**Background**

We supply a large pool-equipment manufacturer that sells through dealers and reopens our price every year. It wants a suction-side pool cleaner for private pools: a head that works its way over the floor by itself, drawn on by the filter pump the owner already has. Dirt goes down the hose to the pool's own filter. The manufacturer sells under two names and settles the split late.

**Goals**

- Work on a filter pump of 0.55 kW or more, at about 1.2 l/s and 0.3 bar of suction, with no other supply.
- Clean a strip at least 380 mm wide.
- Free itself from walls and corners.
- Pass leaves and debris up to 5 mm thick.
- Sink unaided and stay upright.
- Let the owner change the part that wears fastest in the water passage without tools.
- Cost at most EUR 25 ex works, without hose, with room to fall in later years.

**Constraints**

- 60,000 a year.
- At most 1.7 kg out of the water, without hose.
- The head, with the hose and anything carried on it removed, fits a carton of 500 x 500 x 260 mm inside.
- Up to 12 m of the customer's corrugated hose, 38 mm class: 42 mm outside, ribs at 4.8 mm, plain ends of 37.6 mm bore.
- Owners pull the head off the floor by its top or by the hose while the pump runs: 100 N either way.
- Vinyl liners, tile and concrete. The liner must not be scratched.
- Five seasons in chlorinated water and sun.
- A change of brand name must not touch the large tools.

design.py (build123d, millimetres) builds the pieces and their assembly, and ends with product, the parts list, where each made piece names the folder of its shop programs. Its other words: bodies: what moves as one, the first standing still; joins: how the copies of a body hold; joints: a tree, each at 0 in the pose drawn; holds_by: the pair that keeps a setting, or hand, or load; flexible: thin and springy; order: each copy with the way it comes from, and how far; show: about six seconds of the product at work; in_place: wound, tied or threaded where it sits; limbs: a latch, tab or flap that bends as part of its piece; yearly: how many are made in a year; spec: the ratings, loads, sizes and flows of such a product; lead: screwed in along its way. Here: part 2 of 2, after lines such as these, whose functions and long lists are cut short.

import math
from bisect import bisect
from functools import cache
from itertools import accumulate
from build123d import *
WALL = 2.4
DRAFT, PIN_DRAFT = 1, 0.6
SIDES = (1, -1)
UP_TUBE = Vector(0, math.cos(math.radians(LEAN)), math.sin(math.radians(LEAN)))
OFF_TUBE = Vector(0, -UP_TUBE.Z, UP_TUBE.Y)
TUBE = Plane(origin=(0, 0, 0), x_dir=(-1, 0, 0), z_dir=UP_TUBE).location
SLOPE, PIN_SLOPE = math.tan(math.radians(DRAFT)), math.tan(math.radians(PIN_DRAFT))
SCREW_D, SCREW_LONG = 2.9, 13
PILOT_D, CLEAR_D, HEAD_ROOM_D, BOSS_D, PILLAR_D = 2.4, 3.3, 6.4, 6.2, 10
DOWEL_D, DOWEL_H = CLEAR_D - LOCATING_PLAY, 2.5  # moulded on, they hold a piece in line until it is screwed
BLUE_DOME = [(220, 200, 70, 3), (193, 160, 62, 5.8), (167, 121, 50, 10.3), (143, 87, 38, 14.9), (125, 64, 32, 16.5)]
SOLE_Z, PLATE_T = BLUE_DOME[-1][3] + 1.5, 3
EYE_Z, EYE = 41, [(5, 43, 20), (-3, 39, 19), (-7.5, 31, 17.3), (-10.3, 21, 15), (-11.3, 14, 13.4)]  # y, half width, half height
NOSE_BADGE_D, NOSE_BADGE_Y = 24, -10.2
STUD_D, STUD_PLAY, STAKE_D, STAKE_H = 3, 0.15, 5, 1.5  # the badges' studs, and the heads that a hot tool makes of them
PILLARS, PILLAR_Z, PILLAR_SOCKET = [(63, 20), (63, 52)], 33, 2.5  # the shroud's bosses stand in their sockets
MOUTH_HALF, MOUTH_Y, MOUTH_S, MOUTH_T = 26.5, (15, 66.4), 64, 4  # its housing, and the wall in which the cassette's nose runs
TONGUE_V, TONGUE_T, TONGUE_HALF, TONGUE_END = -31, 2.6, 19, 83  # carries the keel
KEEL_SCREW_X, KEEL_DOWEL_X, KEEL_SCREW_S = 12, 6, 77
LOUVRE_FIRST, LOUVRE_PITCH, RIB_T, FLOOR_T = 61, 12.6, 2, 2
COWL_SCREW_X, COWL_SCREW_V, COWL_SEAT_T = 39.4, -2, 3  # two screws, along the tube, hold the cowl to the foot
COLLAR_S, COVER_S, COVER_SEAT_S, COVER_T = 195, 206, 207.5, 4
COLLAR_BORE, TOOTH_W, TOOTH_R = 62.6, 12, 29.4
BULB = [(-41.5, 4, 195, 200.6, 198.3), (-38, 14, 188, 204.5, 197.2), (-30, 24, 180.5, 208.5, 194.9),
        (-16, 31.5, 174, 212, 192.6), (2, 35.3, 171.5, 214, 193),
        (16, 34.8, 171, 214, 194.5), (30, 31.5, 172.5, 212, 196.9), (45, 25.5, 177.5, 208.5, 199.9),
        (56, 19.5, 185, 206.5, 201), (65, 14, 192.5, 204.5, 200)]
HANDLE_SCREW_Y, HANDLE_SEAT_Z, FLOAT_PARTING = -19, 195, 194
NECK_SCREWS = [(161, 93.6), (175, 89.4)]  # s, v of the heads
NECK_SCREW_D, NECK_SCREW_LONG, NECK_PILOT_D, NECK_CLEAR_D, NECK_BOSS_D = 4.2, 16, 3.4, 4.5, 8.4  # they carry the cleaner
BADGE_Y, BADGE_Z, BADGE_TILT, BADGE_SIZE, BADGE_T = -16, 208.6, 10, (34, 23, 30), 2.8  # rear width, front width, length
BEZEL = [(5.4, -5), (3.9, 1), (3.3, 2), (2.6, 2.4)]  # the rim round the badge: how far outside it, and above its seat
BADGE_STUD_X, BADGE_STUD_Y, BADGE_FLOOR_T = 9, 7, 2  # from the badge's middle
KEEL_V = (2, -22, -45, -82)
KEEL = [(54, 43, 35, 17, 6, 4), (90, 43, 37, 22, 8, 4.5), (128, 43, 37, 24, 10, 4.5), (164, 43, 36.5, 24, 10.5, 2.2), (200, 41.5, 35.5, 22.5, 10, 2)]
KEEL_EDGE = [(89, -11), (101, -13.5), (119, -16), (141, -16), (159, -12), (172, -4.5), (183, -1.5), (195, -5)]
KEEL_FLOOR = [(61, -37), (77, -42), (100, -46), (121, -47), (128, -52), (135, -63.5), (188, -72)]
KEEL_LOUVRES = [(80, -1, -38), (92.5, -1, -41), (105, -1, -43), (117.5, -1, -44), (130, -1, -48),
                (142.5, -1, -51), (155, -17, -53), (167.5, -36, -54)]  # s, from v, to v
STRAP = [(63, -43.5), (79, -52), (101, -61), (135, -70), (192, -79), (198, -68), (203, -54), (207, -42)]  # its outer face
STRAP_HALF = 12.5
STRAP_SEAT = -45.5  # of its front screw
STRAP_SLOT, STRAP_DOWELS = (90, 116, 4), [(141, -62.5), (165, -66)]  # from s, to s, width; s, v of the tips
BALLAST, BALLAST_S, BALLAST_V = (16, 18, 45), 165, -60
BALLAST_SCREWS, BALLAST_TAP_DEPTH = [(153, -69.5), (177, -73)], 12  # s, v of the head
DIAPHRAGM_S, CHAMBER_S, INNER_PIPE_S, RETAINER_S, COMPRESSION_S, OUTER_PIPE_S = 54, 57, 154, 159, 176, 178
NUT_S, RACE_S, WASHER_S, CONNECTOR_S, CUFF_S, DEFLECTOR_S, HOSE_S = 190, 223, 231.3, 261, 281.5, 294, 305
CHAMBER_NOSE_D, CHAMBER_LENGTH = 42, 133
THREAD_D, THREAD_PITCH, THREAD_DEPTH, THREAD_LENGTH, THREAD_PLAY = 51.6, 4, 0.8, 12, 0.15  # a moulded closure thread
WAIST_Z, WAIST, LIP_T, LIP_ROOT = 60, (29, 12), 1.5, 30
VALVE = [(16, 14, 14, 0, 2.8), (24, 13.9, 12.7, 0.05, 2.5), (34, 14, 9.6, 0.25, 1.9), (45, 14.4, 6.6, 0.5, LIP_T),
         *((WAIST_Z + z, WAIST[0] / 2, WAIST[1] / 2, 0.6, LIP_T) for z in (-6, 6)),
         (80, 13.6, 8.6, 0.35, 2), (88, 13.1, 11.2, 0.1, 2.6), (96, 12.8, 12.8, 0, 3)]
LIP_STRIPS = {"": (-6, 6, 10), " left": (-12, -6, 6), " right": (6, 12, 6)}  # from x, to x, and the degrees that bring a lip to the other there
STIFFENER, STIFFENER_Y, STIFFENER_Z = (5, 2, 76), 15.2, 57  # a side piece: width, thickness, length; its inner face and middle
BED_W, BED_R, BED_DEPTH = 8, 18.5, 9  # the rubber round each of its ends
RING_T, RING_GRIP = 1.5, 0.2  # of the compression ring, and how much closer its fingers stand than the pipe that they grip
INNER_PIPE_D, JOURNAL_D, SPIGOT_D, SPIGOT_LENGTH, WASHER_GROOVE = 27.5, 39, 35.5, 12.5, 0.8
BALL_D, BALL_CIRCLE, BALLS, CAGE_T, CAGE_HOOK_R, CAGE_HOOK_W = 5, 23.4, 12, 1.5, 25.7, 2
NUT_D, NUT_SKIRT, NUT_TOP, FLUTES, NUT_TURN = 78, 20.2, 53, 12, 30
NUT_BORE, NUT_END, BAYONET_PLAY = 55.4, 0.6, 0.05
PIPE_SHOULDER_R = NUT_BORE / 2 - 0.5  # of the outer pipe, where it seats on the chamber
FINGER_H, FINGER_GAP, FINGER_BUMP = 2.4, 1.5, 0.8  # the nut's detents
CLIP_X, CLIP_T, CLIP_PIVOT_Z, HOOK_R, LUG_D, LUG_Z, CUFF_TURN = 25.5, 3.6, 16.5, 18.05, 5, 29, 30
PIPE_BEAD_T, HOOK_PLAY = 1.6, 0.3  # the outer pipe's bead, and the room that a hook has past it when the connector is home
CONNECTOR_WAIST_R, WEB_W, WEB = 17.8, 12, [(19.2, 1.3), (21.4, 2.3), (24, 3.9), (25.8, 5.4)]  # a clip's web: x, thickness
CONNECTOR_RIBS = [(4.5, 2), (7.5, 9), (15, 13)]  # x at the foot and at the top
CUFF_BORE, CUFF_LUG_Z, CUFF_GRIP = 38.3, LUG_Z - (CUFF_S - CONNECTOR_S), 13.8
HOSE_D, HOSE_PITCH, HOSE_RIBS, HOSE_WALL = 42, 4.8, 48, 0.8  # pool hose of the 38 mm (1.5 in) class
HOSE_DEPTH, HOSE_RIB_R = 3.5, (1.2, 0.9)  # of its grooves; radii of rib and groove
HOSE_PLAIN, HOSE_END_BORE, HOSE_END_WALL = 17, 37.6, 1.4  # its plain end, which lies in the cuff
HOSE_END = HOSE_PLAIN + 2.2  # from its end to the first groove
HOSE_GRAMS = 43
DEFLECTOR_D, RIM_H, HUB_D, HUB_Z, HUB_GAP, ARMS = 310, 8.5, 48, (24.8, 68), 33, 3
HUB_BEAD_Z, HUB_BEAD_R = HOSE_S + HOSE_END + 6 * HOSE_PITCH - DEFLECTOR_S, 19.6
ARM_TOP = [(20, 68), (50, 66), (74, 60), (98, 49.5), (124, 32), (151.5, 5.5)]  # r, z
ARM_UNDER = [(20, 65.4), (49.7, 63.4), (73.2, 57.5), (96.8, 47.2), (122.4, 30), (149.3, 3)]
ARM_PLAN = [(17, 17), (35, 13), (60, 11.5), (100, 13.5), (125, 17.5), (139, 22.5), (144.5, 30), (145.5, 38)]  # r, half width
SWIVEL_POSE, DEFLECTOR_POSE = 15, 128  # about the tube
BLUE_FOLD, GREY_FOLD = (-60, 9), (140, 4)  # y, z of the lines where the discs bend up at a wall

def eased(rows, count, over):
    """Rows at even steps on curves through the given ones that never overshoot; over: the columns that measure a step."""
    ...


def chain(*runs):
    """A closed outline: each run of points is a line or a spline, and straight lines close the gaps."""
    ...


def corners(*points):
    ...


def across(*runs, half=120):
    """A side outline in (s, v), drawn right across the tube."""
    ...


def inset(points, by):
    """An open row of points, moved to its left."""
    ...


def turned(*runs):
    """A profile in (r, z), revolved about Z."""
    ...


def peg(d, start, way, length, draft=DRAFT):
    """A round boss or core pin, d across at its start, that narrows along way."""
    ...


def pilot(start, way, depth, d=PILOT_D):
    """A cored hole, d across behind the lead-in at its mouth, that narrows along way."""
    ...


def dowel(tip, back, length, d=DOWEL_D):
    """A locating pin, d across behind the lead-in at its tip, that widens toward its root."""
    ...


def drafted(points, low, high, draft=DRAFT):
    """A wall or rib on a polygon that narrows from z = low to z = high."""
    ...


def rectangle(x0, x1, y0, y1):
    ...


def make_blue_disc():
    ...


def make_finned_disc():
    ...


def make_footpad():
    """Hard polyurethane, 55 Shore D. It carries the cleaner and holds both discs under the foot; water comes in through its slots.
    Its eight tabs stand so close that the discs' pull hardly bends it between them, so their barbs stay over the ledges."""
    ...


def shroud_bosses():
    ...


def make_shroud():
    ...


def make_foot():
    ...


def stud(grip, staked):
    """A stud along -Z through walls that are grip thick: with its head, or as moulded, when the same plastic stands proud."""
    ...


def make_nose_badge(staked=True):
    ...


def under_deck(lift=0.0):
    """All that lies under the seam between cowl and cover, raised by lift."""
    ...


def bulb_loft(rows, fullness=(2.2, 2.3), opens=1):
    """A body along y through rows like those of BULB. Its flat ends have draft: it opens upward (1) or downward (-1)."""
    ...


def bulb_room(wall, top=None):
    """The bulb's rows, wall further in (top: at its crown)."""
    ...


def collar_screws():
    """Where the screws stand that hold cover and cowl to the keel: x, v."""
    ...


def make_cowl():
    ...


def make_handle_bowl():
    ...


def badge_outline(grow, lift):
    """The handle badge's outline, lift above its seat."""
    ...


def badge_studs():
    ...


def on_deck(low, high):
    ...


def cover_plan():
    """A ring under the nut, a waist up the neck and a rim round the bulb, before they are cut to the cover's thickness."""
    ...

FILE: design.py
def make_handle_cover():
    """It shuts the float in, and its two rear screws clamp the cowl's collar to the keel."""
    with BuildPart() as room:
        add(bulb_loft([(y, half, low - 7, high, mid - 3) for y, half, low, high, mid in bulb_room(WALL + 1.4, WALL)], (2.5, 2.3), -1))
        add(Solid.make_loft([badge_outline(2.5, -BADGE_FLOOR_T), badge_outline(5, 8)], ruled=True), mode=Mode.SUBTRACT)
        add([peg(BOSS_D, (x, y, z - BADGE_FLOOR_T - 0.7), (0, 0, 1), 2, -DRAFT) for x, y, z in badge_studs()], mode=Mode.SUBTRACT)
    with BuildPart() as crown:
        add(bulb_loft([(y + 0.6 * (y < -35) - 0.3 * (y > 60), half - 1.2 * min(1, half / 14), low, high, mid) for y, half, low, high, mid in BULB],
                      opens=-1))
        add(under_deck(1).moved(TUBE), mode=Mode.SUBTRACT)
    with BuildPart() as lip:  # locates it in the bowl
        add(bulb_loft(bulb_room(WALL + 0.25)))
        add(on_deck(-2, 0.5), mode=Mode.INTERSECT)
    with BuildPart() as bores:  # for the nut, and for the screws that it hides
        with BuildSketch(Plane.XY.offset(COVER_S - 3)):
            Circle(COLLAR_BORE / 2)
            with Locations(*collar_screws()):
                Circle(CLEAR_D / 2)
        extrude(amount=COVER_T + 4)
        with BuildSketch(Plane.XY.offset(COVER_SEAT_S)):
            for x, v in collar_screws():
                SlotCenterPoint((x, v + 6), (x, v), HEAD_ROOM_D - 0.4)
        extrude(amount=3)
    with BuildPart() as cover:
        add(cover_plan())
        add(on_deck(0, COVER_T), mode=Mode.INTERSECT)
        add([crown.part, lip.part])
        add(Solid.make_loft([badge_outline(*row) for row in BEZEL], ruled=True))
        add([room.part, bores.part.moved(TUBE)], mode=Mode.SUBTRACT)
        add(Solid.make_loft([badge_outline(0.8, 0), badge_outline(3.8, 6)], ruled=True), mode=Mode.SUBTRACT)
        add(peg(BOSS_D, (0, HANDLE_SCREW_Y, HANDLE_SEAT_Z), (0, 0, 1), 12, -DRAFT))
        add(pilot((0, HANDLE_SCREW_Y, HANDLE_SEAT_Z), (0, 0, 1), 11.4), mode=Mode.SUBTRACT)
        add([peg(STUD_D + STUD_PLAY, (x, y, z + 1), (0, 0, -1), 5, PIN_DRAFT) for x, y, z in badge_studs()], mode=Mode.SUBTRACT)
    return cover.part


def make_handle_badge(staked=True):
    with BuildPart() as badge:
        add(Solid.make_loft([badge_outline(0, 0), badge_outline(-0.3, BADGE_T - 0.8), badge_outline(-1.4, BADGE_T)], ruled=True))
        with Locations(*badge_studs()):
            add(stud(BADGE_FLOOR_T + 0.7, staked))
    return badge.part


def make_float():
    """Closed-cell foam that fills the handle and keeps the head upright"""
    rows = [(y, half, floor[2], min(high, BADGE_Z - 5 + (y - BADGE_Y) * 0.2), FLOAT_PARTING)
            for (y, half, _, high, _), floor in zip(bulb_room(WALL + 2.4, WALL + 0.6), bulb_room(WALL + 0.2))][2:-2]
    with BuildPart() as foam:
        add(bulb_loft(rows, (2, 2.2)))
        add(peg(PILLAR_D + 2, (0, HANDLE_SCREW_Y, 170), (0, 0, 1), 45), mode=Mode.SUBTRACT)
        add(drafted(rectangle(-7, 7, 33, 50), 170, FLOAT_PARTING - 3), mode=Mode.SUBTRACT)  # clears the neck's screws
    return foam.part


# ---------------------------------------------------------------- keel
def keel_loft(depth=0.0, wall=0.0):
    """The keel's skin; with depth 1 the floor of its louvres, and with wall the room inside."""
    def section(s, *sizes):
        half = [Vector(x - depth * sizes[-1] * share - wall, v + (wall + depth) * (v > 0), s) for x, v, share in zip(sizes, KEEL_V, (1, 1, 0.7, 0.2))]
        other = [Vector(-p.X, p.Y, p.Z) for p in half]
        return Wire([Edge.make_spline(half, parameters=[0, 24, 47, 84]), Edge.make_line(half[-1], other[-1]),
                     Edge.make_spline(other[::-1], parameters=[0, 37, 60, 84]), Edge.make_line(other[0], half[0])])
    return Solid.make_loft([section(*row) for row in KEEL])


def keel_floor(lift=0.0):
    line = inset(KEEL_FLOOR, lift)
    return [line[:4], *corners(*line[4:])]


def make_keel(extra=0.0):
    """extra: what the toolmaker adds to its curved flanks."""
    top = (COLLAR_S + 42 * SLOPE, -42)
    with BuildPart() as cuts:
        for s, high, low in KEEL_LOUVRES:
            with BuildSketch(Plane(origin=(46, (low + high) / 2, s), x_dir=(0, 1, 0), z_dir=(-1, 0, 0))):
                SlotOverall(high - low, LOUVRE_PITCH - RIB_T)
            extrude(amount=36, taper=DRAFT)
        mirror(about=Plane.YZ)
        add(keel_loft(1, -extra), mode=Mode.SUBTRACT)
    with BuildPart() as room:
        add(keel_loft(1, FLOOR_T))
        add(across(*corners((50, 10), (50, -30)), *keel_floor(WALL)[:-1],
                   *corners((185.8, -69.8), (COLLAR_S - WALL, -42), (COLLAR_S - WALL + 0.6, 10))), mode=Mode.INTERSECT)
    with BuildPart() as keel:
        add(keel_loft(0, -extra))
        add(room.part, mode=Mode.SUBTRACT)
        for x in (-KEEL_SCREW_X, 0, KEEL_SCREW_X):  # for the tongue's two screws, and the strap's between them
            add(peg(BOSS_D + 0.4, (x, TONGUE_V, KEEL_SCREW_S), (0, -1, 0), 14, -DRAFT))
        tie = drafted(rectangle(-KEEL_SCREW_X, KEEL_SCREW_X, -2, 2), -14, 0, PIN_DRAFT)  # a rib between them, with two dowels
        add(tie.moved(Pos(0, TONGUE_V, KEEL_SCREW_S) * Rot(-90, 0, 0)))
        add([dowel((side * KEEL_DOWEL_X, TONGUE_V + DOWEL_H, KEEL_SCREW_S), (0, -1, 0), DOWEL_H + 0.5) for side in SIDES])
        for s, _ in BALLAST_SCREWS:
            add(peg(8.5, (0, BALLAST_V, s), (0, -1, 0), 16, -DRAFT))
        add(across(*keel_floor(), [top], [(COLLAR_S + 5 * SLOPE, -5), *KEEL_EDGE[-2::-1]], [(KEEL_FLOOR[0][0], KEEL_FLOOR[0][1] + 1.6)]),
            mode=Mode.INTERSECT)
        add(peg(COLLAR_BORE + 0.4, (0, 0, COLLAR_S - 4), (0, 0, 1), 8, -DRAFT), mode=Mode.SUBTRACT)
        for x, v in collar_screws():
            add(peg(BOSS_D - 0.2, (x, v, COVER_S), (0, 0, -1), COVER_S - COLLAR_S + 0.5, -0.6))
            add(pilot((x, v, COVER_S), (0, 0, -1), 12.2), mode=Mode.SUBTRACT)
        add([pilot((side * KEEL_SCREW_X, TONGUE_V, KEEL_SCREW_S), (0, -1, 0), 14, PILOT_D + 0.06) for side in SIDES], mode=Mode.SUBTRACT)
        add(pilot((0, KEEL_FLOOR[1][1] - 0.2, KEEL_SCREW_S), (0, 1, 0), 12, PILOT_D + 0.06), mode=Mode.SUBTRACT)
        add([peg(CLEAR_D + 0.15, (0, v - 4, s), (0, 1, 0), 6, PIN_DRAFT) for s, v in STRAP_DOWELS], mode=Mode.SUBTRACT)
        add([peg(4.7, (0, -74, s), (0, 1, 0), 16, PIN_DRAFT) for s, _ in BALLAST_SCREWS], mode=Mode.SUBTRACT)
        add(cuts.part, mode=Mode.SUBTRACT)
    return keel.part


def strap_under(lift=0.0):
    """The runs of the strap's outer face, moved inward by lift."""
    along, end = inset(STRAP[:5], lift), inset(STRAP[4:], lift)
    corner = (STRAP[4][0] - lift * 0.7, STRAP[4][1] + lift * 0.9)
    return [*along[:-1], corner], [corner, *end[1:]]


def strap_wedge(half, lean):
    return Solid.extrude(Face(Wire.make_polygon([(-half, -82, 50), (half, -82, 50), (half - lean, -30, 50), (lean - half, -30, 50)])), (0, 0, 170))


def make_keel_strap():
    inner = corners((COVER_S - 4, STRAP[-1][1]), (COLLAR_S + 1, STRAP[-1][1]), (KEEL_FLOOR[-1][0] + 0.2, KEEL_FLOOR[-1][1]), KEEL_FLOOR[-2])
    band = across(*strap_under(), *inner[1:-1], [KEEL_FLOOR[-2], (100, -54.5), (78, -45.6), (62, -38.2)], half=20)
    with BuildPart() as channel:
        add(across(*strap_under(WALL), *corners((STRAP[-1][0] - WALL, -20), (55, -20), (55, -34)), half=20))
        add(strap_wedge(STRAP_HALF - WALL - 0.5, -0.6), mode=Mode.INTERSECT)
        add([peg(12.6, (0, v + 6, s), (0, -1, 0), 14, -DRAFT) for s, v in BALLAST_SCREWS], mode=Mode.SUBTRACT)
    with BuildPart() as strap:
        add(band)
        add(strap_wedge(STRAP_HALF, 0.6), mode=Mode.INTERSECT)
        add(channel.part, mode=Mode.SUBTRACT)
        with BuildPart() as boss:
            add(peg(PILLAR_D, (0, -40, KEEL_SCREW_S), (0, -1, 0), 14, -DRAFT))
            add(across(strap_under(1)[0], [KEEL_FLOOR[3]], KEEL_FLOOR[3::-1], half=20), mode=Mode.INTERSECT)
        add([dowel((0, v, s), (0, -1, 0), 7.5) for s, v in STRAP_DOWELS])
        with BuildSketch(Plane.XZ.offset(70)):  # for the head of the finned disc's post
            with Locations((0, (STRAP_SLOT[0] + STRAP_SLOT[1]) / 2)):
                SlotOverall(STRAP_SLOT[1] - STRAP_SLOT[0], STRAP_SLOT[2], rotation=90)
        extrude(amount=-20, mode=Mode.SUBTRACT)
        for (s, v), head, shank in ((BALLAST_SCREWS[0], 8.6, 4.5), (BALLAST_SCREWS[1], 8.6, 4.5), ((KEEL_SCREW_S, STRAP_SEAT), HEAD_ROOM_D, CLEAR_D)):
            add([peg(head, (0, v, s), (0, -1, 0), 10, -DRAFT), peg(shank, (0, v - 1, s), (0, 1, 0), 9, PIN_DRAFT)], mode=Mode.SUBTRACT)
    return strap.part


def make_ballast():
    """Stainless bar, low on the leading side"""
    with BuildPart() as weight:
        Box(*BALLAST, align=(Align.CENTER, Align.MIN, Align.CENTER))
        with Locations(*[Location((0, 0, s - BALLAST_S), (90, 0, 0)) for s, _ in BALLAST_SCREWS]):
            Hole(3.3 / 2)
            Hole(2, BALLAST_TAP_DEPTH)
    return weight.part


# ---------------------------------------------------------------- cassette
def thread_ridge(root, crest, start, turns):
    """A right-hand ridge with 41 degree flanks, sunk a little into the wall at the radius root."""
    sunk = root - (crest - root) * 0.3
    section = Plane.XZ * chain(*corners((sunk, start - 1.5), (crest, start - 0.6), (crest, start + 0.6), (sunk, start + 1.5)))
    return Solid.sweep(Face(section), Edge.make_helix(THREAD_PITCH, turns * THREAD_PITCH, root, center=(0, 0, start)), is_frenet=True)


def make_chamber():
    nose_r, top, bore = CHAMBER_NOSE_D / 2, CHAMBER_LENGTH, THREAD_D / 2 + THREAD_PLAY
    shoulder = COMPRESSION_S - CHAMBER_S
    with BuildPart() as chamber:
        add(turned(*corners((19, 0), (nose_r - 0.5, 0), (nose_r, 0.8)), [(nose_r + 0.15, 14), (22.8, 25), (25, 36), (25.6, 46)],
                   *corners((26.4, shoulder - 6), (28.1, shoulder - 2), (28.3, top), (bore + 0.6, top),
                            (bore + 0.19, top - 0.6), (bore, shoulder), (23.8, shoulder)),
                   [(22.9, 46), (22.4, 36), (20.3, 25), (18.75, 14)], [(18.6, 0.5)]))
        with PolarLocations(0, 12):  # grip ribs
            add(drafted(rectangle(24.5, 27.7, -0.9, 0.9), shoulder - 1.5, shoulder - 18))
        add(thread_ridge(bore, bore - THREAD_DEPTH, top - THREAD_LENGTH + 3.6, 1.5))
    return chamber.part


def diaphragm_loft(share=0.0):
    """The bore between the round inlet and the round outlet, or what lies within that share of the wall. The waist is eye-shaped."""
    def section(z, wide, high, fold, wall):
        points = []
        for t in (k * math.pi / 16 for k in range(32)):
            across_it, up = math.cos(t), math.sin(t)
            outward = Vector(high * (1 - fold + 3 * fold * up ** 2) * across_it, wide * up).normalized()
            points.append(Vector(wide * across_it, high * up * (1 - fold + fold * up ** 2), z) + outward * wall * share)
        return Wire([Edge.make_spline(points, periodic=True, parameters=list(range(33)))])
    return Solid.make_loft([section(*row) for row in eased(VALVE, 17, over=(0,))])


def make_side_piece():
    """A hard strut from inlet to outlet that keeps the diaphragm straight and at its length. It stands clear of the lips and folds;
    the rubber closes round its ends and through their holes, and the mould holds it by its bare, notched middle"""
    wide, thick, length = STIFFENER
    with BuildPart() as piece:
        with BuildSketch(Plane.XZ):
            SlotOverall(length, wide, rotation=90)
            with GridLocations(1, length - BED_DEPTH + 1, 1, 2):
                Circle(1.1, mode=Mode.SUBTRACT)
            with GridLocations(wide + 2, 1, 2, 1):
                Circle(1.8, mode=Mode.SUBTRACT)
        extrude(amount=-thick)
    return piece.part


def stiffener_places():
    return [Rot(0, 0, turn) * Pos(0, STIFFENER_Y, STIFFENER_Z) for turn in (0, 180)]


def make_diaphragm():
    """Elastomer of 50 Shore A. The flow sucks its thin lips flat on each other (0.3 bar leaves 3% of the waist open),
    and the suction round it draws them apart again"""
    flange, socket, groove = CHAMBER_S - DIAPHRAGM_S, INNER_PIPE_S - DIAPHRAGM_S, RETAINER_S - DIAPHRAGM_S
    bore, inlet, outlet, bare = INNER_PIPE_D / 2 - 0.5, VALVE[0][0], VALVE[-1][0], STIFFENER[2] / 2 - BED_DEPTH
    ribs = [p for z in (5.5, 9, 12.5) for p in ((17.8, z - 1.2), (19.25, z - 0.3), (19.25, z + 0.3), (17.8, z + 1.2))]
    with BuildPart() as beds:
        for low, high in ((inlet - 1, STIFFENER_Z - bare), (STIFFENER_Z + bare, outlet + 2)):
            add(turned(*corners((0, low), (BED_R - 1, low), (BED_R, low + 2), (BED_R, high - 1), (BED_R - 0.4, high), (0, high))))
        Box(BED_W, 3 * BED_R, 3 * outlet, mode=Mode.INTERSECT)
    with BuildPart() as diaphragm:
        add([diaphragm_loft(1), beds.part])
        add([diaphragm_loft(), peg(30, (0, 0, inlet), (0, 0, -1), 2), peg(30, (0, 0, outlet), (0, 0, 1), 3)], mode=Mode.SUBTRACT)
        add(turned(*corners((17, 0), (20, 0), (20.5, 0.5), (20.5, flange), (17.8, flange), *ribs, (17.8, inlet), (14.2, inlet), (15.4, 3))))
        add(turned(*corners((13, outlet), (16, outlet), (16.6, outlet + 3), (16.6, groove), (16, groove), (16, groove + 5),
                            (16.8, groove + 5), (16.8, groove + 7), (15.8, groove + 9),
                            (INNER_PIPE_D / 2 + 0.6, groove + 9), (bore, groove + 8), (bore, socket), (13, socket))))
        add([place * make_side_piece() for place in stiffener_places()], mode=Mode.SUBTRACT)
    return diaphragm.part


def make_retaining_ring():
    """Squeezes the diaphragm's outlet onto the inner pipe"""
    with BuildPart() as ring:
        add(turned(*corners((16.3, 0), (18, 0), (17.9, 5), (16.3, 5), (15.8, 4.5), (15.8, 0.5))))
    return ring.part


def make_inner_pipe():
    """Leads the flow on from the diaphragm, which grips its barb"""
    r, length, grip = INNER_PIPE_D / 2, CONNECTOR_S + SPIGOT_LENGTH - INNER_PIPE_S, COMPRESSION_S - INNER_PIPE_S
    held = grip + RING_T + 0.2
    with BuildPart() as pipe:
        add(turned(*corners((12.3, 0), (r - 0.4, 0), (r + 0.4, 3), (r, 3.6), (r, grip - 2), (r + 1.2, grip - 1.6),
                            (r + 1.2, grip - 0.1), (r, grip), (r, held), (r + 0.6, held + 0.2),
                            (r + 0.6, held + 0.6), (r, held + 3.4), (r, length - 0.5), (r - 0.4, length), (12.3, length), (11.7, length / 2))))
        with BuildSketch(Plane.YZ):  # pads that centre it in the outer pipe
            Polygon((r - 1, length - 14), (r + 1.1, length - 10), (r + 1.1, length - 4), (r - 1, length - 1), align=None)
        pad = extrude(amount=0.9, both=True, mode=Mode.PRIVATE)
        with PolarLocations(0, 4):
            add(pad)
    return pipe.part


def make_compression_ring():
    """The outer pipe's taper closes it on the inner pipe, and its spring locks the thread; suction passes between its fingers"""
    with BuildPart() as ring:
        with BuildSketch():
            Circle(22)
            Circle(INNER_PIPE_D / 2 - RING_GRIP, mode=Mode.SUBTRACT)
            with BuildSketch(mode=Mode.INTERSECT):
                with PolarLocations(17.5, 6):
                    Rectangle(11, 5)
        extrude(amount=RING_T)
        add(turned(*corners((21.5, 0), (24.7, 0), (24.7, RING_T), (23.23, RING_T), (22.6, RING_T + 2.5), (21.6, RING_T + 2.5))))
        with Locations((0, 22, 0)):
            Box(2, 10, 14, mode=Mode.SUBTRACT)
    return ring.part


def make_outer_pipe():
    thread, journal, spigot = THREAD_D / 2 - THREAD_DEPTH, JOURNAL_D / 2, SPIGOT_D / 2
    seat, race, washer, stop = THREAD_LENGTH, RACE_S - OUTER_PIPE_S, WASHER_S - OUTER_PIPE_S, CONNECTOR_S - OUTER_PIPE_S
    with BuildPart() as pipe:
        add(turned(*corners((23.075, 0), (thread - 0.6, 0), (thread, 0.6), (thread, seat - 0.1),
                            (PIPE_SHOULDER_R, seat + 0.01), (PIPE_SHOULDER_R, seat + 2), (24.6, seat + 2.6), (journal, 29),
                            (journal, race - 2.8), (26.5, race - 2.4), (26.5, race - 0.17), (journal, race + 0.2),
                            (journal, washer - 0.1), (journal - WASHER_GROOVE, washer - 0.1),
                            (journal - WASHER_GROOVE, washer + 2.1), (journal, washer + 2.1)),
                   [(journal, 67), (19.1, 70), (17.9, 74.5), (17.5, 78)],
                   *corners((17.5, stop - PIPE_BEAD_T), (journal, stop - PIPE_BEAD_T), (journal, stop - 0.9),
                            (spigot, stop), (spigot, stop + SPIGOT_LENGTH - 1), (spigot - 0.7, stop + SPIGOT_LENGTH),
                            (15, stop + SPIGOT_LENGTH), (15.3, 76), (16.8, 68), (17.2, 28), (22.1, seat + 1.5), (22.2, 3.5))))
        add(thread_ridge(thread, THREAD_D / 2, 1.8, 2))
    return pipe.part


def make_cage_ring():
    """Two of these clip together round the balls: the hooks of each catch in the notches of the other"""
    r, back = CAGE_HOOK_R, 2 * CAGE_T + 0.05
    with BuildPart() as ring:
        with BuildSketch():
            Circle(27)
            Circle(JOURNAL_D / 2 + 0.3, mode=Mode.SUBTRACT)
            with PolarLocations(r + 0.9, BALLS // 2, start_angle=-180 / BALLS):
                Rectangle(2, CAGE_HOOK_W + 0.4, mode=Mode.SUBTRACT)
            with PolarLocations(r - 0.4, BALLS // 2, start_angle=180 / BALLS):  # a slit behind each hook lets it spring
                SlotOverall(6.4, 0.8, rotation=90, mode=Mode.SUBTRACT)
        extrude(amount=CAGE_T)
        with PolarLocations(BALL_CIRCLE, BALLS):
            Cone(BALL_D / 2 - 0.25, BALL_D / 2 + 0.3, CAGE_T, align=(Align.CENTER, Align.CENTER, Align.MIN), mode=Mode.SUBTRACT)
        with BuildSketch(Plane.XZ):
            Polygon((r, 1), (r + 1, 1), (r + 0.9, back + 0.6), (r + 0.2, back + 0.6), (r - 0.5, back + 0.1), (r - 0.5, back), (r, back), align=None)
        hook = extrude(amount=CAGE_HOOK_W / 2, both=True, mode=Mode.PRIVATE)
        with PolarLocations(0, BALLS // 2, start_angle=180 / BALLS):
            add(hook)
    return ring.part


def make_thrust_washer():
    """Split, so that it springs into the outer pipe's groove and keeps the nut on"""
    bore = JOURNAL_D / 2 - WASHER_GROOVE + 0.05
    with BuildPart() as washer:
        add(turned(*corners((bore + 0.4, 0), (21.2, 0), (21.2, 2), (bore, 2), (bore, 0.4))))
        with Locations((0, 20, 0)):
            Box(1.5, 6, 6, mode=Mode.SUBTRACT)
    return washer.part


def make_ball():
    with BuildPart() as ball:
        Sphere(BALL_D / 2)
    return ball.part


def bayonet_slot():
    """A groove for one of the cowl's teeth, with the nut's wall unbroken behind and below it.
    Over its way in lies a spring finger, whose bump drops behind the tooth"""
    low, high = COLLAR_S - NUT_S - BAYONET_PLAY, COLLAR_S - NUT_S + WALL + 0.2
    entry, ledge, stop, tip = -21, -8.7, TOOTH_W / 2 + 0.2, -TOOTH_W / 2 - 0.1
    top = high + FINGER_H + FINGER_GAP
    with BuildPart() as slot:
        with BuildSketch(Plane.YZ.offset(15)) as groove:
            Polygon((entry, -1), (ledge + 0.8, -1), (ledge, NUT_END + 1), (ledge, low - 0.6), (ledge + 2, low), (stop + 0.8, low),
                    (stop + 0.8, high), (entry, high), align=None)
            fillet(groove.vertices().group_by(Axis.X)[-1], 0.8)
        extrude(amount=20)
        Cylinder(TOOTH_R - 0.2, 4 * top, mode=Mode.SUBTRACT)
        with BuildSketch(Plane.YZ.offset(15)) as slits:
            Polygon((entry, high - 2), (tip + FINGER_GAP, high - 2), (tip + FINGER_GAP, top), (entry, top), align=None)
            fillet(slits.vertices(), 0.6)
        extrude(amount=20)
        with BuildSketch(Plane.YZ.offset(10)):
            Polygon((entry - 1, high + FINGER_H), (tip, high + FINGER_H), (tip, high), (tip - 0.8, high - FINGER_BUMP),
                    (tip - 1.3, high - FINGER_BUMP), (tip - 3.9, high), (entry - 1, high), align=None)
        extrude(amount=30, mode=Mode.SUBTRACT)
    return slot.part

def make_hand_nut():
    race, spigot, bore, inside = RACE_S + BALL_D - NUT_S, COLLAR_BORE / 2 - 0.3, JOURNAL_D / 2 + 0.3, NUT_BORE / 2
    skirt = COVER_S + COVER_T - NUT_S + BAYONET_PLAY
    with BuildPart() as nut:
        add(turned(*corners((inside, NUT_END + 0.4), (inside + 0.4, NUT_END), (spigot - 0.7, NUT_END), (spigot - 0.15, NUT_END + 0.6),
                            (spigot + 0.2, 40), (32.2, 40), (33.2, 32), (35.4, 24.5), (36.4, skirt), (NUT_D / 2, skirt)),
                   [(NUT_D / 2, NUT_SKIRT + 1.6), (37.7, 30), (35, 40), (30.7, 49.7)], [(30.7, 49.7), (28.8, 52.2), (26, NUT_TOP)],
                   *corners((22.4, NUT_TOP), (22.1, race + 3), (bore, race + 3), (bore, race), (24.5, race), (24.8, 49.5), (26.5, 49.5),
                            (inside - 0.42, 46))))
        flute = turned([(0, 0), (7, 0)], [(7, 0), (8.4, 0.8), (9, 2.6)], *corners((9, 30), (0, 30))).moved(Pos(45, 0, 28.3) * Rot(0, -13, 0))
        with PolarLocations(0, FLUTES):
            add(flute, mode=Mode.SUBTRACT)
        slot = bayonet_slot()
        with PolarLocations(0, 2):
            add(slot, mode=Mode.SUBTRACT)
    return nut.part


# ---------------------------------------------------------------- connector, hose and deflector
def clip_section(y):
    """A rocker clip: its thumb tab lifts its hook from under the outer pipe's bead. It is crowned, and thins toward its edges."""
    outer, inner, hook = CLIP_X - abs(y) * 4 * SLOPE, CLIP_X + abs(y) * SLOPE, HOOK_R
    catch = -PIPE_BEAD_T - HOOK_PLAY - abs(y) * SLOPE
    return Plane.XZ.offset(-y) * chain([(outer, -5), (outer + 2.4, 4), (outer + CLIP_T, 18), (outer + CLIP_T - 1.1, 35)],
                                       *corners((inner, 35), (inner, CLIP_PIVOT_Z), (inner - 1.8, 4),
                                                (inner - 3, catch), (hook, catch), (hook, -2.6), (hook + 2.6, -5)))


def web_section(y):
    """The web that a clip rocks on. It bends only at its thin root, in line with the hook, so a pull on the hose doesn't lever the hook open."""
    root, neck = math.sqrt(CONNECTOR_WAIST_R ** 2 - y ** 2), WEB[0][1]
    blend = [(root - 0.3, neck + 1.2), (root + 0.1, neck + 0.35), (root + 0.7, neck)]
    upper, lower = ([[(x, CLIP_PIVOT_Z + side * (thick / 2 - abs(y) * PIN_SLOPE)) for x, thick in run] for run in (blend, WEB)] for side in SIDES)
    return Plane.XZ.offset(-y) * chain(*upper, *(run[::-1] for run in lower[::-1]))


def make_quick_connector():
    bore, waist, cuff = SPIGOT_D / 2 + 0.1, CONNECTOR_WAIST_R, CUFF_S - CONNECTOR_S
    with BuildPart() as ribs:  # round its waist; the cuff stops on them
        with BuildSketch(Plane.XZ):
            for foot, top in CONNECTOR_RIBS:
                Polygon((foot - 0.9, 13), (foot + 0.9, 13), (top + 0.8, cuff - 0.1), (top - 0.8, cuff - 0.1), align=None)
            mirror(about=Plane.YZ)
        extrude(amount=25, both=True)
        add(turned(*corners((waist - 1, 13), (22.1, 13), (21.4, cuff), (waist - 1, cuff))), mode=Mode.INTERSECT)
    with BuildPart() as connector:
        add(turned(*corners((bore + 0.12, 0.5), (bore + 0.6, 0), (21.3, 0.15), (22.2, 1.2), (22.3, 13.8), (waist, 14.4), (waist, cuff - 1.4),
                            (19, cuff - 0.4), (19, cuff + 20), (18.2, cuff + 21), (16.6, cuff + 21), (15.6, SPIGOT_LENGTH), (bore, SPIGOT_LENGTH))))
        add(ribs.part)
        with Locations(*[Rot(0, 0, turn + side * 30) * Pos(0, 29, 11) for turn in (0, 180) for side in SIDES]):  # finger grips
            add(turned([(0, -14), (6, -9.8), (8.6, -1), (8.8, 10)], [(0, 10)]), mode=Mode.SUBTRACT)
        add([peg(LUG_D + 0.1, (0, side * 18, LUG_Z), (0, side, 0), 4) for side in SIDES])
        add([peg(2, (0, side * 22, LUG_Z), (0, -side, 0), 3) for side in SIDES], mode=Mode.SUBTRACT)
        with BuildPart(mode=Mode.PRIVATE) as clip:
            add(Solid.make_loft([clip_section(y) for y in (-12, 0, 12)], ruled=True))
            with BuildSketch(Plane.YZ):
                add(Face(chain([(4, -6), (8.3, 8), (10.3, 22), (7.5, 31.5), (0, 34.8), (-7.5, 31.5), (-10.3, 22), (-8.3, 8), (-4, -6)])))
            extrude(amount=40, mode=Mode.INTERSECT)
            add(Solid.make_loft([web_section(k * WEB_W / 4) for k in range(-2, 3)], ruled=True))
            with BuildSketch(Plane.XZ):  # a pip that meets the cuff before the web is overbent
                Polygon(*rectangle(CLIP_X - 1.9, CLIP_X + 1, 29, 32), align=None)
            extrude(amount=1.5, both=True, taper=DRAFT)
        with PolarLocations(0, 2):
            add(clip.part)
    return connector.part


def cuff_bore():
    """The cuff's bore, from the hose's end down to its mouth: r, z."""
    r, hose = CUFF_BORE / 2, HOSE_S - CUFF_S
    return [(HOSE_END_BORE / 2, hose), (r, hose - 2.2), (r + 0.25, 0.8), (r + 0.8, 0)]


def cuff_window():
    """A lug comes to rest at its round end, behind a bump."""
    with BuildPart() as window:
        with BuildSketch(Plane.XZ.offset(-12)):
            with Locations((0, CUFF_LUG_Z)):
                Circle(LUG_D / 2 + 0.1)
                Rectangle(14, LUG_D + 0.2, align=(Align.MIN, Align.CENTER))
            with Locations((3.4, CUFF_LUG_Z + LUG_D / 2 + 0.3)):
                Circle(1, mode=Mode.SUBTRACT)
        extrude(amount=-15, taper=-DRAFT)
    return window.part


def cuff_channel(grow=0.0):
    """Leads a lug from the cuff's mouth up to its window."""
    half = LUG_D / 2 + 0.4 + grow
    return drafted(rectangle(-half, half, 17, 22.5 + grow), 0, CUFF_LUG_Z).rotate(Axis.Z, -CUFF_TURN)


def make_hose_cuff():
    hose = HOSE_S - CUFF_S
    with BuildPart() as cuff:
        add(turned(*corners((22, 0), (22, hose - 3)), [(22, hose - 2.9), (24.8, hose + 1), (25.5, hose + 7), (24.8, hose + 13)],
                   *corners((cuff_bore()[0][0], hose + CUFF_GRIP), *cuff_bore())))
        add(Pos(0, 0, hose) * hose_body(1), mode=Mode.SUBTRACT)
        with BuildPart(mode=Mode.PRIVATE) as pad:
            with BuildSketch(Plane.XZ):
                add(Face(chain([(17, 0.01), (16.8, 8), (11.5, 13.8), (0, 15), (-6.5, 9), (-3.4, 3), (4, 0.01)])))
            with BuildSketch(Plane.XZ.offset(-30)):
                add(Face(chain([(16.2, 0.01), (16, 7.8), (11, 13), (0.2, 14.2), (-5.7, 9), (-2.8, 3.5), (4.6, 0.01)])))
            loft()
            add(turned(*corners((21, -1), (24.2, -1), (24.2, 20), (21, 20))), mode=Mode.INTERSECT)
        with PolarLocations(0, 2):
            add(pad.part)
            add([cuff_window(), cuff_channel()], mode=Mode.SUBTRACT)
        with Locations(*[Rot(0, 0, angle) * Pos(0, 39.6, hose + 9) for angle in (-22, 22, 158, 202, -62, 62, 118, 242)]):
            Sphere(15.6, mode=Mode.SUBTRACT)
    return cuff.part


def hose_end(inner=False):
    """The plain end's outer face, with two beads that key the cuff, or its bore: r, z."""
    bore = HOSE_END_BORE / 2
    if inner:
        return [(bore, 0), (bore, HOSE_PLAIN - 0.4)]
    r = bore + HOSE_END_WALL
    return [(r, 0), *(p for z in (3.5, 9) for p in ((r, z - 1.5), (HOSE_D / 2, z - 0.8), (HOSE_D / 2, z + 0.8), (r, z + 1.5))), (r, HOSE_PLAIN)]


def hose_body(ribs, inner=False):
    """All that lies inside the hose's outer face, or its inner one: the plain end, and so many ribs from the middle of a groove."""
    def arc(r, z, radius, first, last):
        return [(r + radius * math.cos(t), 0, z + abs(radius) * math.sin(t)) for t in (first, (first + last) / 2, last)]
    (crest_r, root_r), depth = HOSE_RIB_R, HOSE_WALL * inner
    crest, root = HOSE_D / 2 - crest_r, HOSE_D / 2 - HOSE_DEPTH + root_r
    flank = math.atan2(crest - root, HOSE_PITCH / 2) + math.asin(sum(HOSE_RIB_R) / math.hypot(crest - root, HOSE_PITCH / 2))
    arcs = []
    for k in range(ribs + 1):
        z = HOSE_END + k * HOSE_PITCH
        arcs.append(arc(root, z, -root_r - depth, -flank if k else -flank * 0.7, flank * (k < ribs)))
        if k < ribs:
            arcs.append(arc(crest, z + HOSE_PITCH / 2, crest_r - depth, -flank, flank))
    ends = [arcs[-1][-1], (0, 0, HOSE_END + ribs * HOSE_PITCH), (0, 0, 0), *((r, 0, z) for r, z in hose_end(inner)), arcs[0][0]]
    lines = [*zip(ends, ends[1:]), *((a[-1], b[0]) for a, b in zip(arcs, arcs[1:]))]
    return Solid.revolve(Face(Wire([*(Edge.make_three_point_arc(*a) for a in arcs), *(Edge.make_line(*line) for line in lines)])), 360, Axis.Z)


def make_hose():
    """Pool hose of the 38 mm class, whose deep ribs bear the pump's full suction. It is drawn as far as it rises straight from the head;
    the rest of its metre is left off"""
    with BuildPart() as hose:
        add(hose_body(HOSE_RIBS))
        add(hose_body(HOSE_RIBS, inner=True), mode=Mode.SUBTRACT)
    return hose.part


def make_deflector():
    """Its C-shaped hub clips round the hose, with a bead between two of the ribs; it opens toward -X."""
    r, (low, top), bore = DEFLECTOR_D / 2, HUB_Z, HOSE_D / 2 + 0.25
    with BuildPart() as arm:
        with BuildSketch():
            add(Face(chain(ARM_PLAN, [(r, 0)], [(x, -y) for x, y in ARM_PLAN[::-1]])))
            add(Face(chain(*corners(ARM_PLAN[-1], (r + 2, 20), (r + 2, -20), (ARM_PLAN[-1][0], -ARM_PLAN[-1][1])))))
        extrude(amount=top + 2, dir=(0, 0, 1))
        add(turned(ARM_TOP, ARM_UNDER[::-1]).rotate(Axis.Z, 180), mode=Mode.INTERSECT)
        web = chain([(22.5, low + 4), (27, 42), (38, 51), (56, 53.5), (80, 50), (100, 42.5), (119, 33)],
                    [(119.5, 34), (97.5, 48.3), (73.5, 58.7), (50, 64.7), (22.5, 66.7)])
        add(Solid.make_loft([Pos(0, side * 0.5, 0) * Rot(-side * 0.6, 0, 0) * (Plane.XZ * web) for side in SIDES], ruled=True))
    with BuildPart() as deflector:
        add(turned(*corners((r - 6.5, 0), (r - 4, 0), (r, RIM_H - 2), (r, RIM_H - 0.6), (r - 0.6, RIM_H), (r - 3, RIM_H), (r - 6.7, 4.5))))
        with PolarLocations(0, ARMS):
            add(arm.part)
        add(turned(*corners((0, low), (HUB_D / 2, low), (HUB_D / 2 + 0.45, top - 0.5), (0, top - 0.5))))
        add([peg(4.2, (-16.6, side * (HUB_GAP / 2 + 2.3), low), (0, 0, 1), top - low - 0.5, -0.6) for side in SIDES])  # lips that lead the hose in
        add(turned(*corners((0, low - 1), (bore + 0.42, low - 1), (bore, HUB_BEAD_Z - 1.2), (HUB_BEAD_R, HUB_BEAD_Z - 0.8),
                            (HUB_BEAD_R, HUB_BEAD_Z + 0.8), (bore, HUB_BEAD_Z + 1.2), (bore + 0.1, top + 1), (0, top + 1))), mode=Mode.SUBTRACT)
        add(drafted(rectangle(-30, 0, -HUB_GAP / 2 - 0.5, HUB_GAP / 2 + 0.5), low - 1, top + 1, 0.6), mode=Mode.SUBTRACT)
    return deflector.part


def screw(d, length, head, high, point=0.0):
    """A pan head screw: the head bears on z = 0."""
    with BuildPart() as part:
        add(turned(*corners((0, -length), (d / 2 - max(point * 0.5, 0.4), -length), (d / 2, -length + max(point, 0.4)),
                            (d / 2, 0), (head / 2, 0), (head / 2, high * 0.55), (head * 0.32, high), (0, high))))
        with Locations((0, 0, high)):
            Box(d, d * 0.25, high, mode=Mode.SUBTRACT)
            Box(d * 0.25, d, high, mode=Mode.SUBTRACT)
    return part.part


def make_screw():
    return screw(SCREW_D, SCREW_LONG, 5.5, 2.4, 2.3)


def make_handle_screw():
    return screw(NECK_SCREW_D, NECK_SCREW_LONG, 8, 3.5, 3.4)


def make_ballast_screw():
    return screw(4, 20, 8, 3.1)


if __name__ == "__main__":
    swivel = TUBE * Rot(0, 0, SWIVEL_POSE)
    head_down = Rot(180, 0, 0)
    body_screw, handle_screw, ballast_screw = make_screw(), make_handle_screw(), make_ballast_screw()
    ball, cage_ring, stiffener = make_ball(), make_cage_ring(), make_side_piece()
    balls = swivel * Pos(0, 0, RACE_S + BALL_D / 2)
    assembly = Compound(children=[
        Location() * make_foot(),  # Foot-1
        Location() * make_blue_disc(),  # Blue disc-1
        Location() * make_finned_disc(),  # Finned disc-1
        Location() * make_footpad(),  # Footpad-1
        Location() * make_shroud(),  # Shroud-1
        Pos(0, NOSE_BADGE_Y, EYE_Z) * Rot(90, 0, 0) * make_nose_badge(),  # Nose badge-1
        TUBE * make_keel(),  # Keel-1
        TUBE * make_keel_strap(),  # Keel strap-1
        TUBE * Pos(0, BALLAST_V, BALLAST_S) * make_ballast(),  # Ballast-1
        TUBE * make_cowl(),  # Cowl-1
        Location() * make_handle_bowl(),  # Handle bowl-1
        Location() * make_float(),  # Float-1
        Location() * make_handle_cover(),  # Handle cover-1
        Location() * make_handle_badge(),  # Handle badge-1
        *[Pos(x, y, PILLAR_Z - WALL) * head_down * body_screw for x, y in shroud_bosses()],  # Screw
        *[TUBE * Pos(x, v, COVER_SEAT_S) * body_screw for x, v in collar_screws()],  # Screw
        Pos(0, HANDLE_SCREW_Y, HANDLE_SEAT_Z - WALL) * head_down * body_screw,  # Screw-7
        *[TUBE * Pos(0, v, s) * Rot(-90, 0, 0) * handle_screw for s, v in NECK_SCREWS],  # Handle screw
        *[TUBE * Pos(side * KEEL_SCREW_X, TONGUE_V + TONGUE_T, KEEL_SCREW_S) * Rot(-90, 0, 0) * body_screw for side in SIDES],  # Screw
        TUBE * Pos(0, STRAP_SEAT, KEEL_SCREW_S) * Rot(90, 0, 0) * body_screw,  # Screw-10
        *[TUBE * Pos(side * COWL_SCREW_X, COWL_SCREW_V, MOUTH_S - COWL_SEAT_T) * head_down * body_screw for side in SIDES],  # Screw
        *[TUBE * Pos(0, v, s) * Rot(90, 0, 0) * ballast_screw for s, v in BALLAST_SCREWS],  # Ballast screw
        TUBE * Pos(0, 0, NUT_S) * make_hand_nut(),  # Hand nut-1
        swivel * Pos(0, 0, CHAMBER_S) * make_chamber(),  # Chamber-1
        swivel * Pos(0, 0, DIAPHRAGM_S) * make_diaphragm(),  # Diaphragm-1
        *[swivel * Pos(0, 0, DIAPHRAGM_S) * place * stiffener for place in stiffener_places()],  # Side piece
        swivel * Pos(0, 0, RETAINER_S) * make_retaining_ring(),  # Retaining ring-1
        swivel * Pos(0, 0, INNER_PIPE_S) * make_inner_pipe(),  # Inner pipe-1
        swivel * Pos(0, 0, COMPRESSION_S) * make_compression_ring(),  # Compression ring-1
        swivel * Pos(0, 0, OUTER_PIPE_S) * make_outer_pipe(),  # Outer pipe-1
        balls * Pos(0, 0, -CAGE_T) * cage_ring,  # Cage ring-1
        balls * Pos(0, 0, CAGE_T) * head_down * cage_ring,  # Cage ring-2
        *[balls * place * ball for place in PolarLocations(BALL_CIRCLE, BALLS)],  # Ball
        swivel * Pos(0, 0, WASHER_S) * make_thrust_washer(),  # Thrust washer-1
        swivel * Pos(0, 0, CONNECTOR_S) * make_quick_connector(),  # Quick connector-1
        swivel * Pos(0, 0, CUFF_S) * make_hose_cuff(),  # Hose cuff-1
        swivel * Pos(0, 0, HOSE_S) * make_hose(),  # Hose-1
        TUBE * Pos(0, 0, DEFLECTOR_S) * Rot(0, 0, DEFLECTOR_POSE) * make_deflector(),  # Deflector-1
    ])

NAVY, DISC_BLUE, BRIGHT_BLUE = "#27439b plastic", "#3d5cb0 plastic", "#1f6bd6 plastic"
GREY, BLACK, WHITE = "#a9acb0 plastic", "#141518 plastic", "white plastic"
MADE = {  # material, finish
    "Foot": ("ASA", NAVY), "Shroud": ("ASA", NAVY), "Keel": ("ASA", NAVY), "Keel strap": ("ASA", NAVY), "Cowl": ("ASA", NAVY),
    "Blue disc": ("TPU", DISC_BLUE), "Finned disc": ("TPU", GREY), "Footpad": ("TPU", GREY),
    "Handle bowl": ("ASA", NAVY), "Handle cover": ("ASA", GREY), "Handle badge": ("ASA", "#2050c8 plastic"),
    "Nose badge": ("ASA", "#2b2b2e plastic"), "Float": ("foam", WHITE),
    "Ballast": ("stainless steel 316", "blackened steel"), "Hand nut": ("ASA", "#ffd900 plastic"),
    "Chamber": ("PP", BLACK), "Outer pipe": ("ASA", BLACK), "Inner pipe": ("PP", BRIGHT_BLUE),
    "Diaphragm": ("TPE", "#f0d878 plastic"), "Side piece": ("PP", WHITE),
    "Retaining ring": ("acetal (POM)", NAVY), "Compression ring": ("acetal (POM)", WHITE),
    "Cage ring": ("PP", WHITE), "Thrust washer": ("acetal (POM)", BLACK),
    "Quick connector": ("acetal (POM)", BRIGHT_BLUE), "Hose cuff": ("HDPE", BRIGHT_BLUE), "Deflector": ("PP", BRIGHT_BLUE)}
pieces = {name: {"folder": name.lower().replace(" ", "_"), "material": material, "finish": finish} for name, (material, finish) in MADE.items()}
pieces["Nose badge"]["set"] = pieces["Handle badge"]["set"] = True
pieces["Compression ring"]["flexible"] = True
for name, male, start in (("Outer pipe", True, 0), ("Chamber", False, CHAMBER_LENGTH - THREAD_LENGTH)):
    pieces[name]["threads"] = [{"male": male, "d": THREAD_D, "pitch": THREAD_PITCH, "from": [0, 0, start], "to": [0, 0, start + THREAD_LENGTH]}]

UP, DOWN, FRONT = [0, 0, 1], [0, 0, -1], [0, -1, 0]
OUTLET, INLET, HANDLE_SIDE, KEEL_SIDE = (list(way) for way in (UP_TUBE, -UP_TUBE, OFF_TUBE, -OFF_TUBE))
LIFT = 100  # newtons: the cleaner is pulled off the floor by its handle or its hose while the pump runs
HUB_BACK = (TUBE * Rot(0, 0, DEFLECTOR_POSE)).x_axis.direction


def copies(name, first, last):
    return [f"{name}-{k}" for k in range(first, last + 1)]


def put(names, way, travel=40, **words):
    return {"put": [names] if isinstance(names, str) else names, "from": way, "travel": travel, **words}


def on_tube(s):
    return list(UP_TUBE * s)


def lip_root(side):
    """The line about which a lip of the diaphragm bends."""
    line = Axis((0, side * 12, DIAPHRAGM_S + LIP_ROOT), (side, 0, 0)).located(TUBE * Rot(0, 0, SWIVEL_POSE))
    return {"at": list(line.position), "axis": list(line.direction)}


LIPS = [{"name": lip + strip, "of": "Diaphragm-1", "box": [[x0, min(side, side * 15), LIP_ROOT], [x1, max(side, side * 15), WAIST_Z + 6]],
         **lip_root(side), "range": [0, pinch]}
        for lip, side in zip(("upper lip", "lower lip"), SIDES) for strip, (x0, x1, pinch) in LIP_STRIPS.items()]


def untwist(angle):
    return {"at": on_tube(NUT_S), "axis": OUTLET, "angle": angle}


# No motor, cable or board: the pool's filter pump (0.55 kW or more) draws about 1.2 l/s through the hose, and that flow works the diaphragm.
product = {
    "name": "Suction-side pool cleaner",
    "yearly": 60000,
    "pieces": {
        **pieces,
        "Screw": {"bought": f"TAPPING {SCREW_D}x{SCREW_LONG}", "material": "stainless steel 316", "finish": "stainless steel"},
        "Handle screw": {"bought": f"TAPPING {NECK_SCREW_D}x{NECK_SCREW_LONG}", "material": "stainless steel 316", "finish": "stainless steel"},
        # ordered with a nylon locking patch, which the standard's name leaves out
        "Ballast screw": {"bought": "ISO7045 M4x20", "material": "stainless steel 316", "finish": "stainless steel"},
        "Ball": {"bought": "ground acetal bearing ball, 5 mm", "material": "acetal (POM)", "finish": WHITE, "grams": 0.1},
        "Hose": {"bought": "corrugated pool hose, 38 mm class, with plain ends", "material": "LDPE",
                 "finish": "#a9bfe0 plastic", "grams": HOSE_GRAMS, "flexible": True},
    },
    "bodies": {
        "head": ["Foot-1"],
        "cassette": ["Chamber-1", "Diaphragm-1", *copies("Side piece", 1, 2), "Retaining ring-1",
                     "Inner pipe-1", "Compression ring-1", "Outer pipe-1",
                     "Thrust washer-1", "Quick connector-1", "Hose cuff-1", "Hose-1"],
        "ball cage": [*copies("Cage ring", 1, 2), *copies("Ball", 1, BALLS)],
        "deflector": ["Deflector-1"],
    },
    "joins": [
        ["Footpad-1", "Foot-1", "snap"], ["Nose badge-1", "Foot-1", "stake"], ["Handle badge-1", "Handle cover-1", "stake"],
        ["Hand nut-1", "Cowl-1", "snap"], ["Hose cuff-1", "Quick connector-1", "snap"],  # bayonets with detents, turned by hand
        *(["Diaphragm-1", side, "overmould"] for side in copies("Side piece", 1, 2)), ["Hose cuff-1", "Hose-1", "overmould"],
        ["Retaining ring-1", "Diaphragm-1", "snap"], ["Inner pipe-1", "Diaphragm-1", "press"], ["Diaphragm-1", "Chamber-1", "press"],
        ["Compression ring-1", "Inner pipe-1", "clamp"], ["Cage ring-2", "Cage ring-1", "snap"],
        ["Thrust washer-1", "Outer pipe-1", "snap"], ["Quick connector-1", "Outer pipe-1", "snap"],
    ],
    "joints": [
        {"name": "swivel", "type": "hinge", "on": "head", "moves": "cassette", "at": on_tube(RACE_S), "axis": OUTLET, "holds_by": "load"},
        {"name": "ball cage", "type": "hinge", "on": "head", "moves": "ball cage", "at": on_tube(RACE_S), "axis": OUTLET, "holds_by": "load"},
        {"name": "deflector", "type": "hinge", "on": "cassette", "moves": "deflector",
         "at": on_tube(DEFLECTOR_S + HUB_Z[0]), "axis": OUTLET, "holds_by": "load"},
    ],
    "limbs": [
        {"name": "blue disc", "of": "Blue disc-1", "box": [[-225, -175, -1], [225, BLUE_FOLD[0], SOLE_Z]],
         "at": [0, *BLUE_FOLD], "axis": [-1, 0, 0], "range": [0, 90]},
        {"name": "finned disc", "of": "Finned disc-1", "box": [[-175, GREY_FOLD[0], -1], [175, 260, 40]],
         "at": [0, *GREY_FOLD], "axis": [1, 0, 0], "range": [0, 44]},
        *LIPS,
    ],
    "order": [
        {"put": ["Foot-1"]}, put("Nose badge-1", FRONT),
        {"group": "keel", "steps": [{"put": ["Keel-1"]}, put("Ballast-1", HANDLE_SIDE, 80), put("Keel strap-1", KEEL_SIDE),
                                    put(["Screw-10", *copies("Ballast screw", 1, 2)], KEEL_SIDE)]},
        put("@keel", KEEL_SIDE, 60), put(copies("Screw", 8, 9), HANDLE_SIDE),
        put("Shroud-1", UP, 160), put(copies("Screw", 1, 4), DOWN),
        {"put": ["Cowl-1"], "path": [on_tube(14), list(OFF_TUBE * 110)]}, put(copies("Screw", 11, 12), INLET, 60),
        put("Handle bowl-1", HANDLE_SIDE), put(copies("Handle screw", 1, 2), HANDLE_SIDE, 60), put("Float-1", UP),
        {"group": "cover", "steps": [{"put": ["Handle cover-1"]}, put("Handle badge-1", UP)]},
        put("@cover", UP), put(copies("Screw", 5, 6), OUTLET), put("Screw-7", DOWN),
        put("Blue disc-1", DOWN), put("Finned disc-1", DOWN, 60), put("Footpad-1", DOWN),
        {"group": "valve", "steps": [{"put": copies("Side piece", 1, 2)},
                                     {"put": ["Diaphragm-1"], "in_place": "poured"},  # injected round them
                                     put("Retaining ring-1", OUTLET), put("Inner pipe-1", OUTLET)]},
        {"group": "cage", "steps": [{"put": ["Cage ring-1"]}, put(copies("Ball", 1, BALLS), OUTLET), put("Cage ring-2", OUTLET)]},
        {"group": "top", "steps": [{"put": ["Outer pipe-1"]}, put("@cage", OUTLET, 70),
                                   put("Hand nut-1", OUTLET, 100), put("Thrust washer-1", OUTLET, 60)]},
        {"group": "cassette", "steps": [{"put": ["Chamber-1"]}, put("@valve", INLET, 230), put("Compression ring-1", OUTLET, 110),
                                        {"put": ["@top"], "path": [on_tube(THREAD_LENGTH), on_tube(100)],
                                         "lead": THREAD_PITCH, "at": on_tube(OUTER_PIPE_S)}]},
        put("@cassette", OUTLET, 170, turn=untwist(NUT_TURN)),
        {"group": "hose", "steps": [{"put": ["Hose-1"]}, put("Hose cuff-1", INLET)]},  # the cuff is injected round the hose's end
        put("Quick connector-1", OUTLET), put("@hose", OUTLET, turn=untwist(CUFF_TURN)),
        {"put": ["Deflector-1"], "path": [list(HUB_BACK * 48), on_tube(280)]},
    ],
    "show": [
        *({"move": {**{lip["name"]: shut * lip["range"][1] for lip in LIPS}, "blue disc": shut * 4, "finned disc": shut * 3,
                    "swivel": 15 * (k + 1), "ball cage": 7.5 * (k + 1)}, "seconds": 0.25}
          for k, shut in enumerate((1, 0) * 4)),
        {"move": {"finned disc": 36, "deflector": 120}, "seconds": 1.2},
        {"move": {"finned disc": 0, "blue disc": 50, "swivel": 240, "ball cage": 120, "deflector": 240}, "seconds": 1.4},
        {"move": {"blue disc": 0, "swivel": 360, "ball cage": 180, "deflector": 360}, "seconds": 1.4},
    ],
    "spec": {
        "size": [2 * BLUE_DOME[0][0], None, None],
        "grams": 1400 + HOSE_GRAMS,  # the head, and the length of hose that is drawn
        "loads": [{"on": "Handle bowl-1", "newtons": LIFT, "way": UP},
                  *({"on": copy, "newtons": LIFT, "way": OUTLET} for copy in ("Outer pipe-1", "Hose cuff-1"))],
        # the pressure is the pump's suction, so it lies below the pool's
        "flows": [{"of": "water", "bar": 0.3, "in": on_tube(DIAPHRAGM_S + 2),
                   "out": on_tube(HOSE_S + HOSE_END + HOSE_RIBS * HOSE_PITCH - 5), "bore": 10}],
    },
}
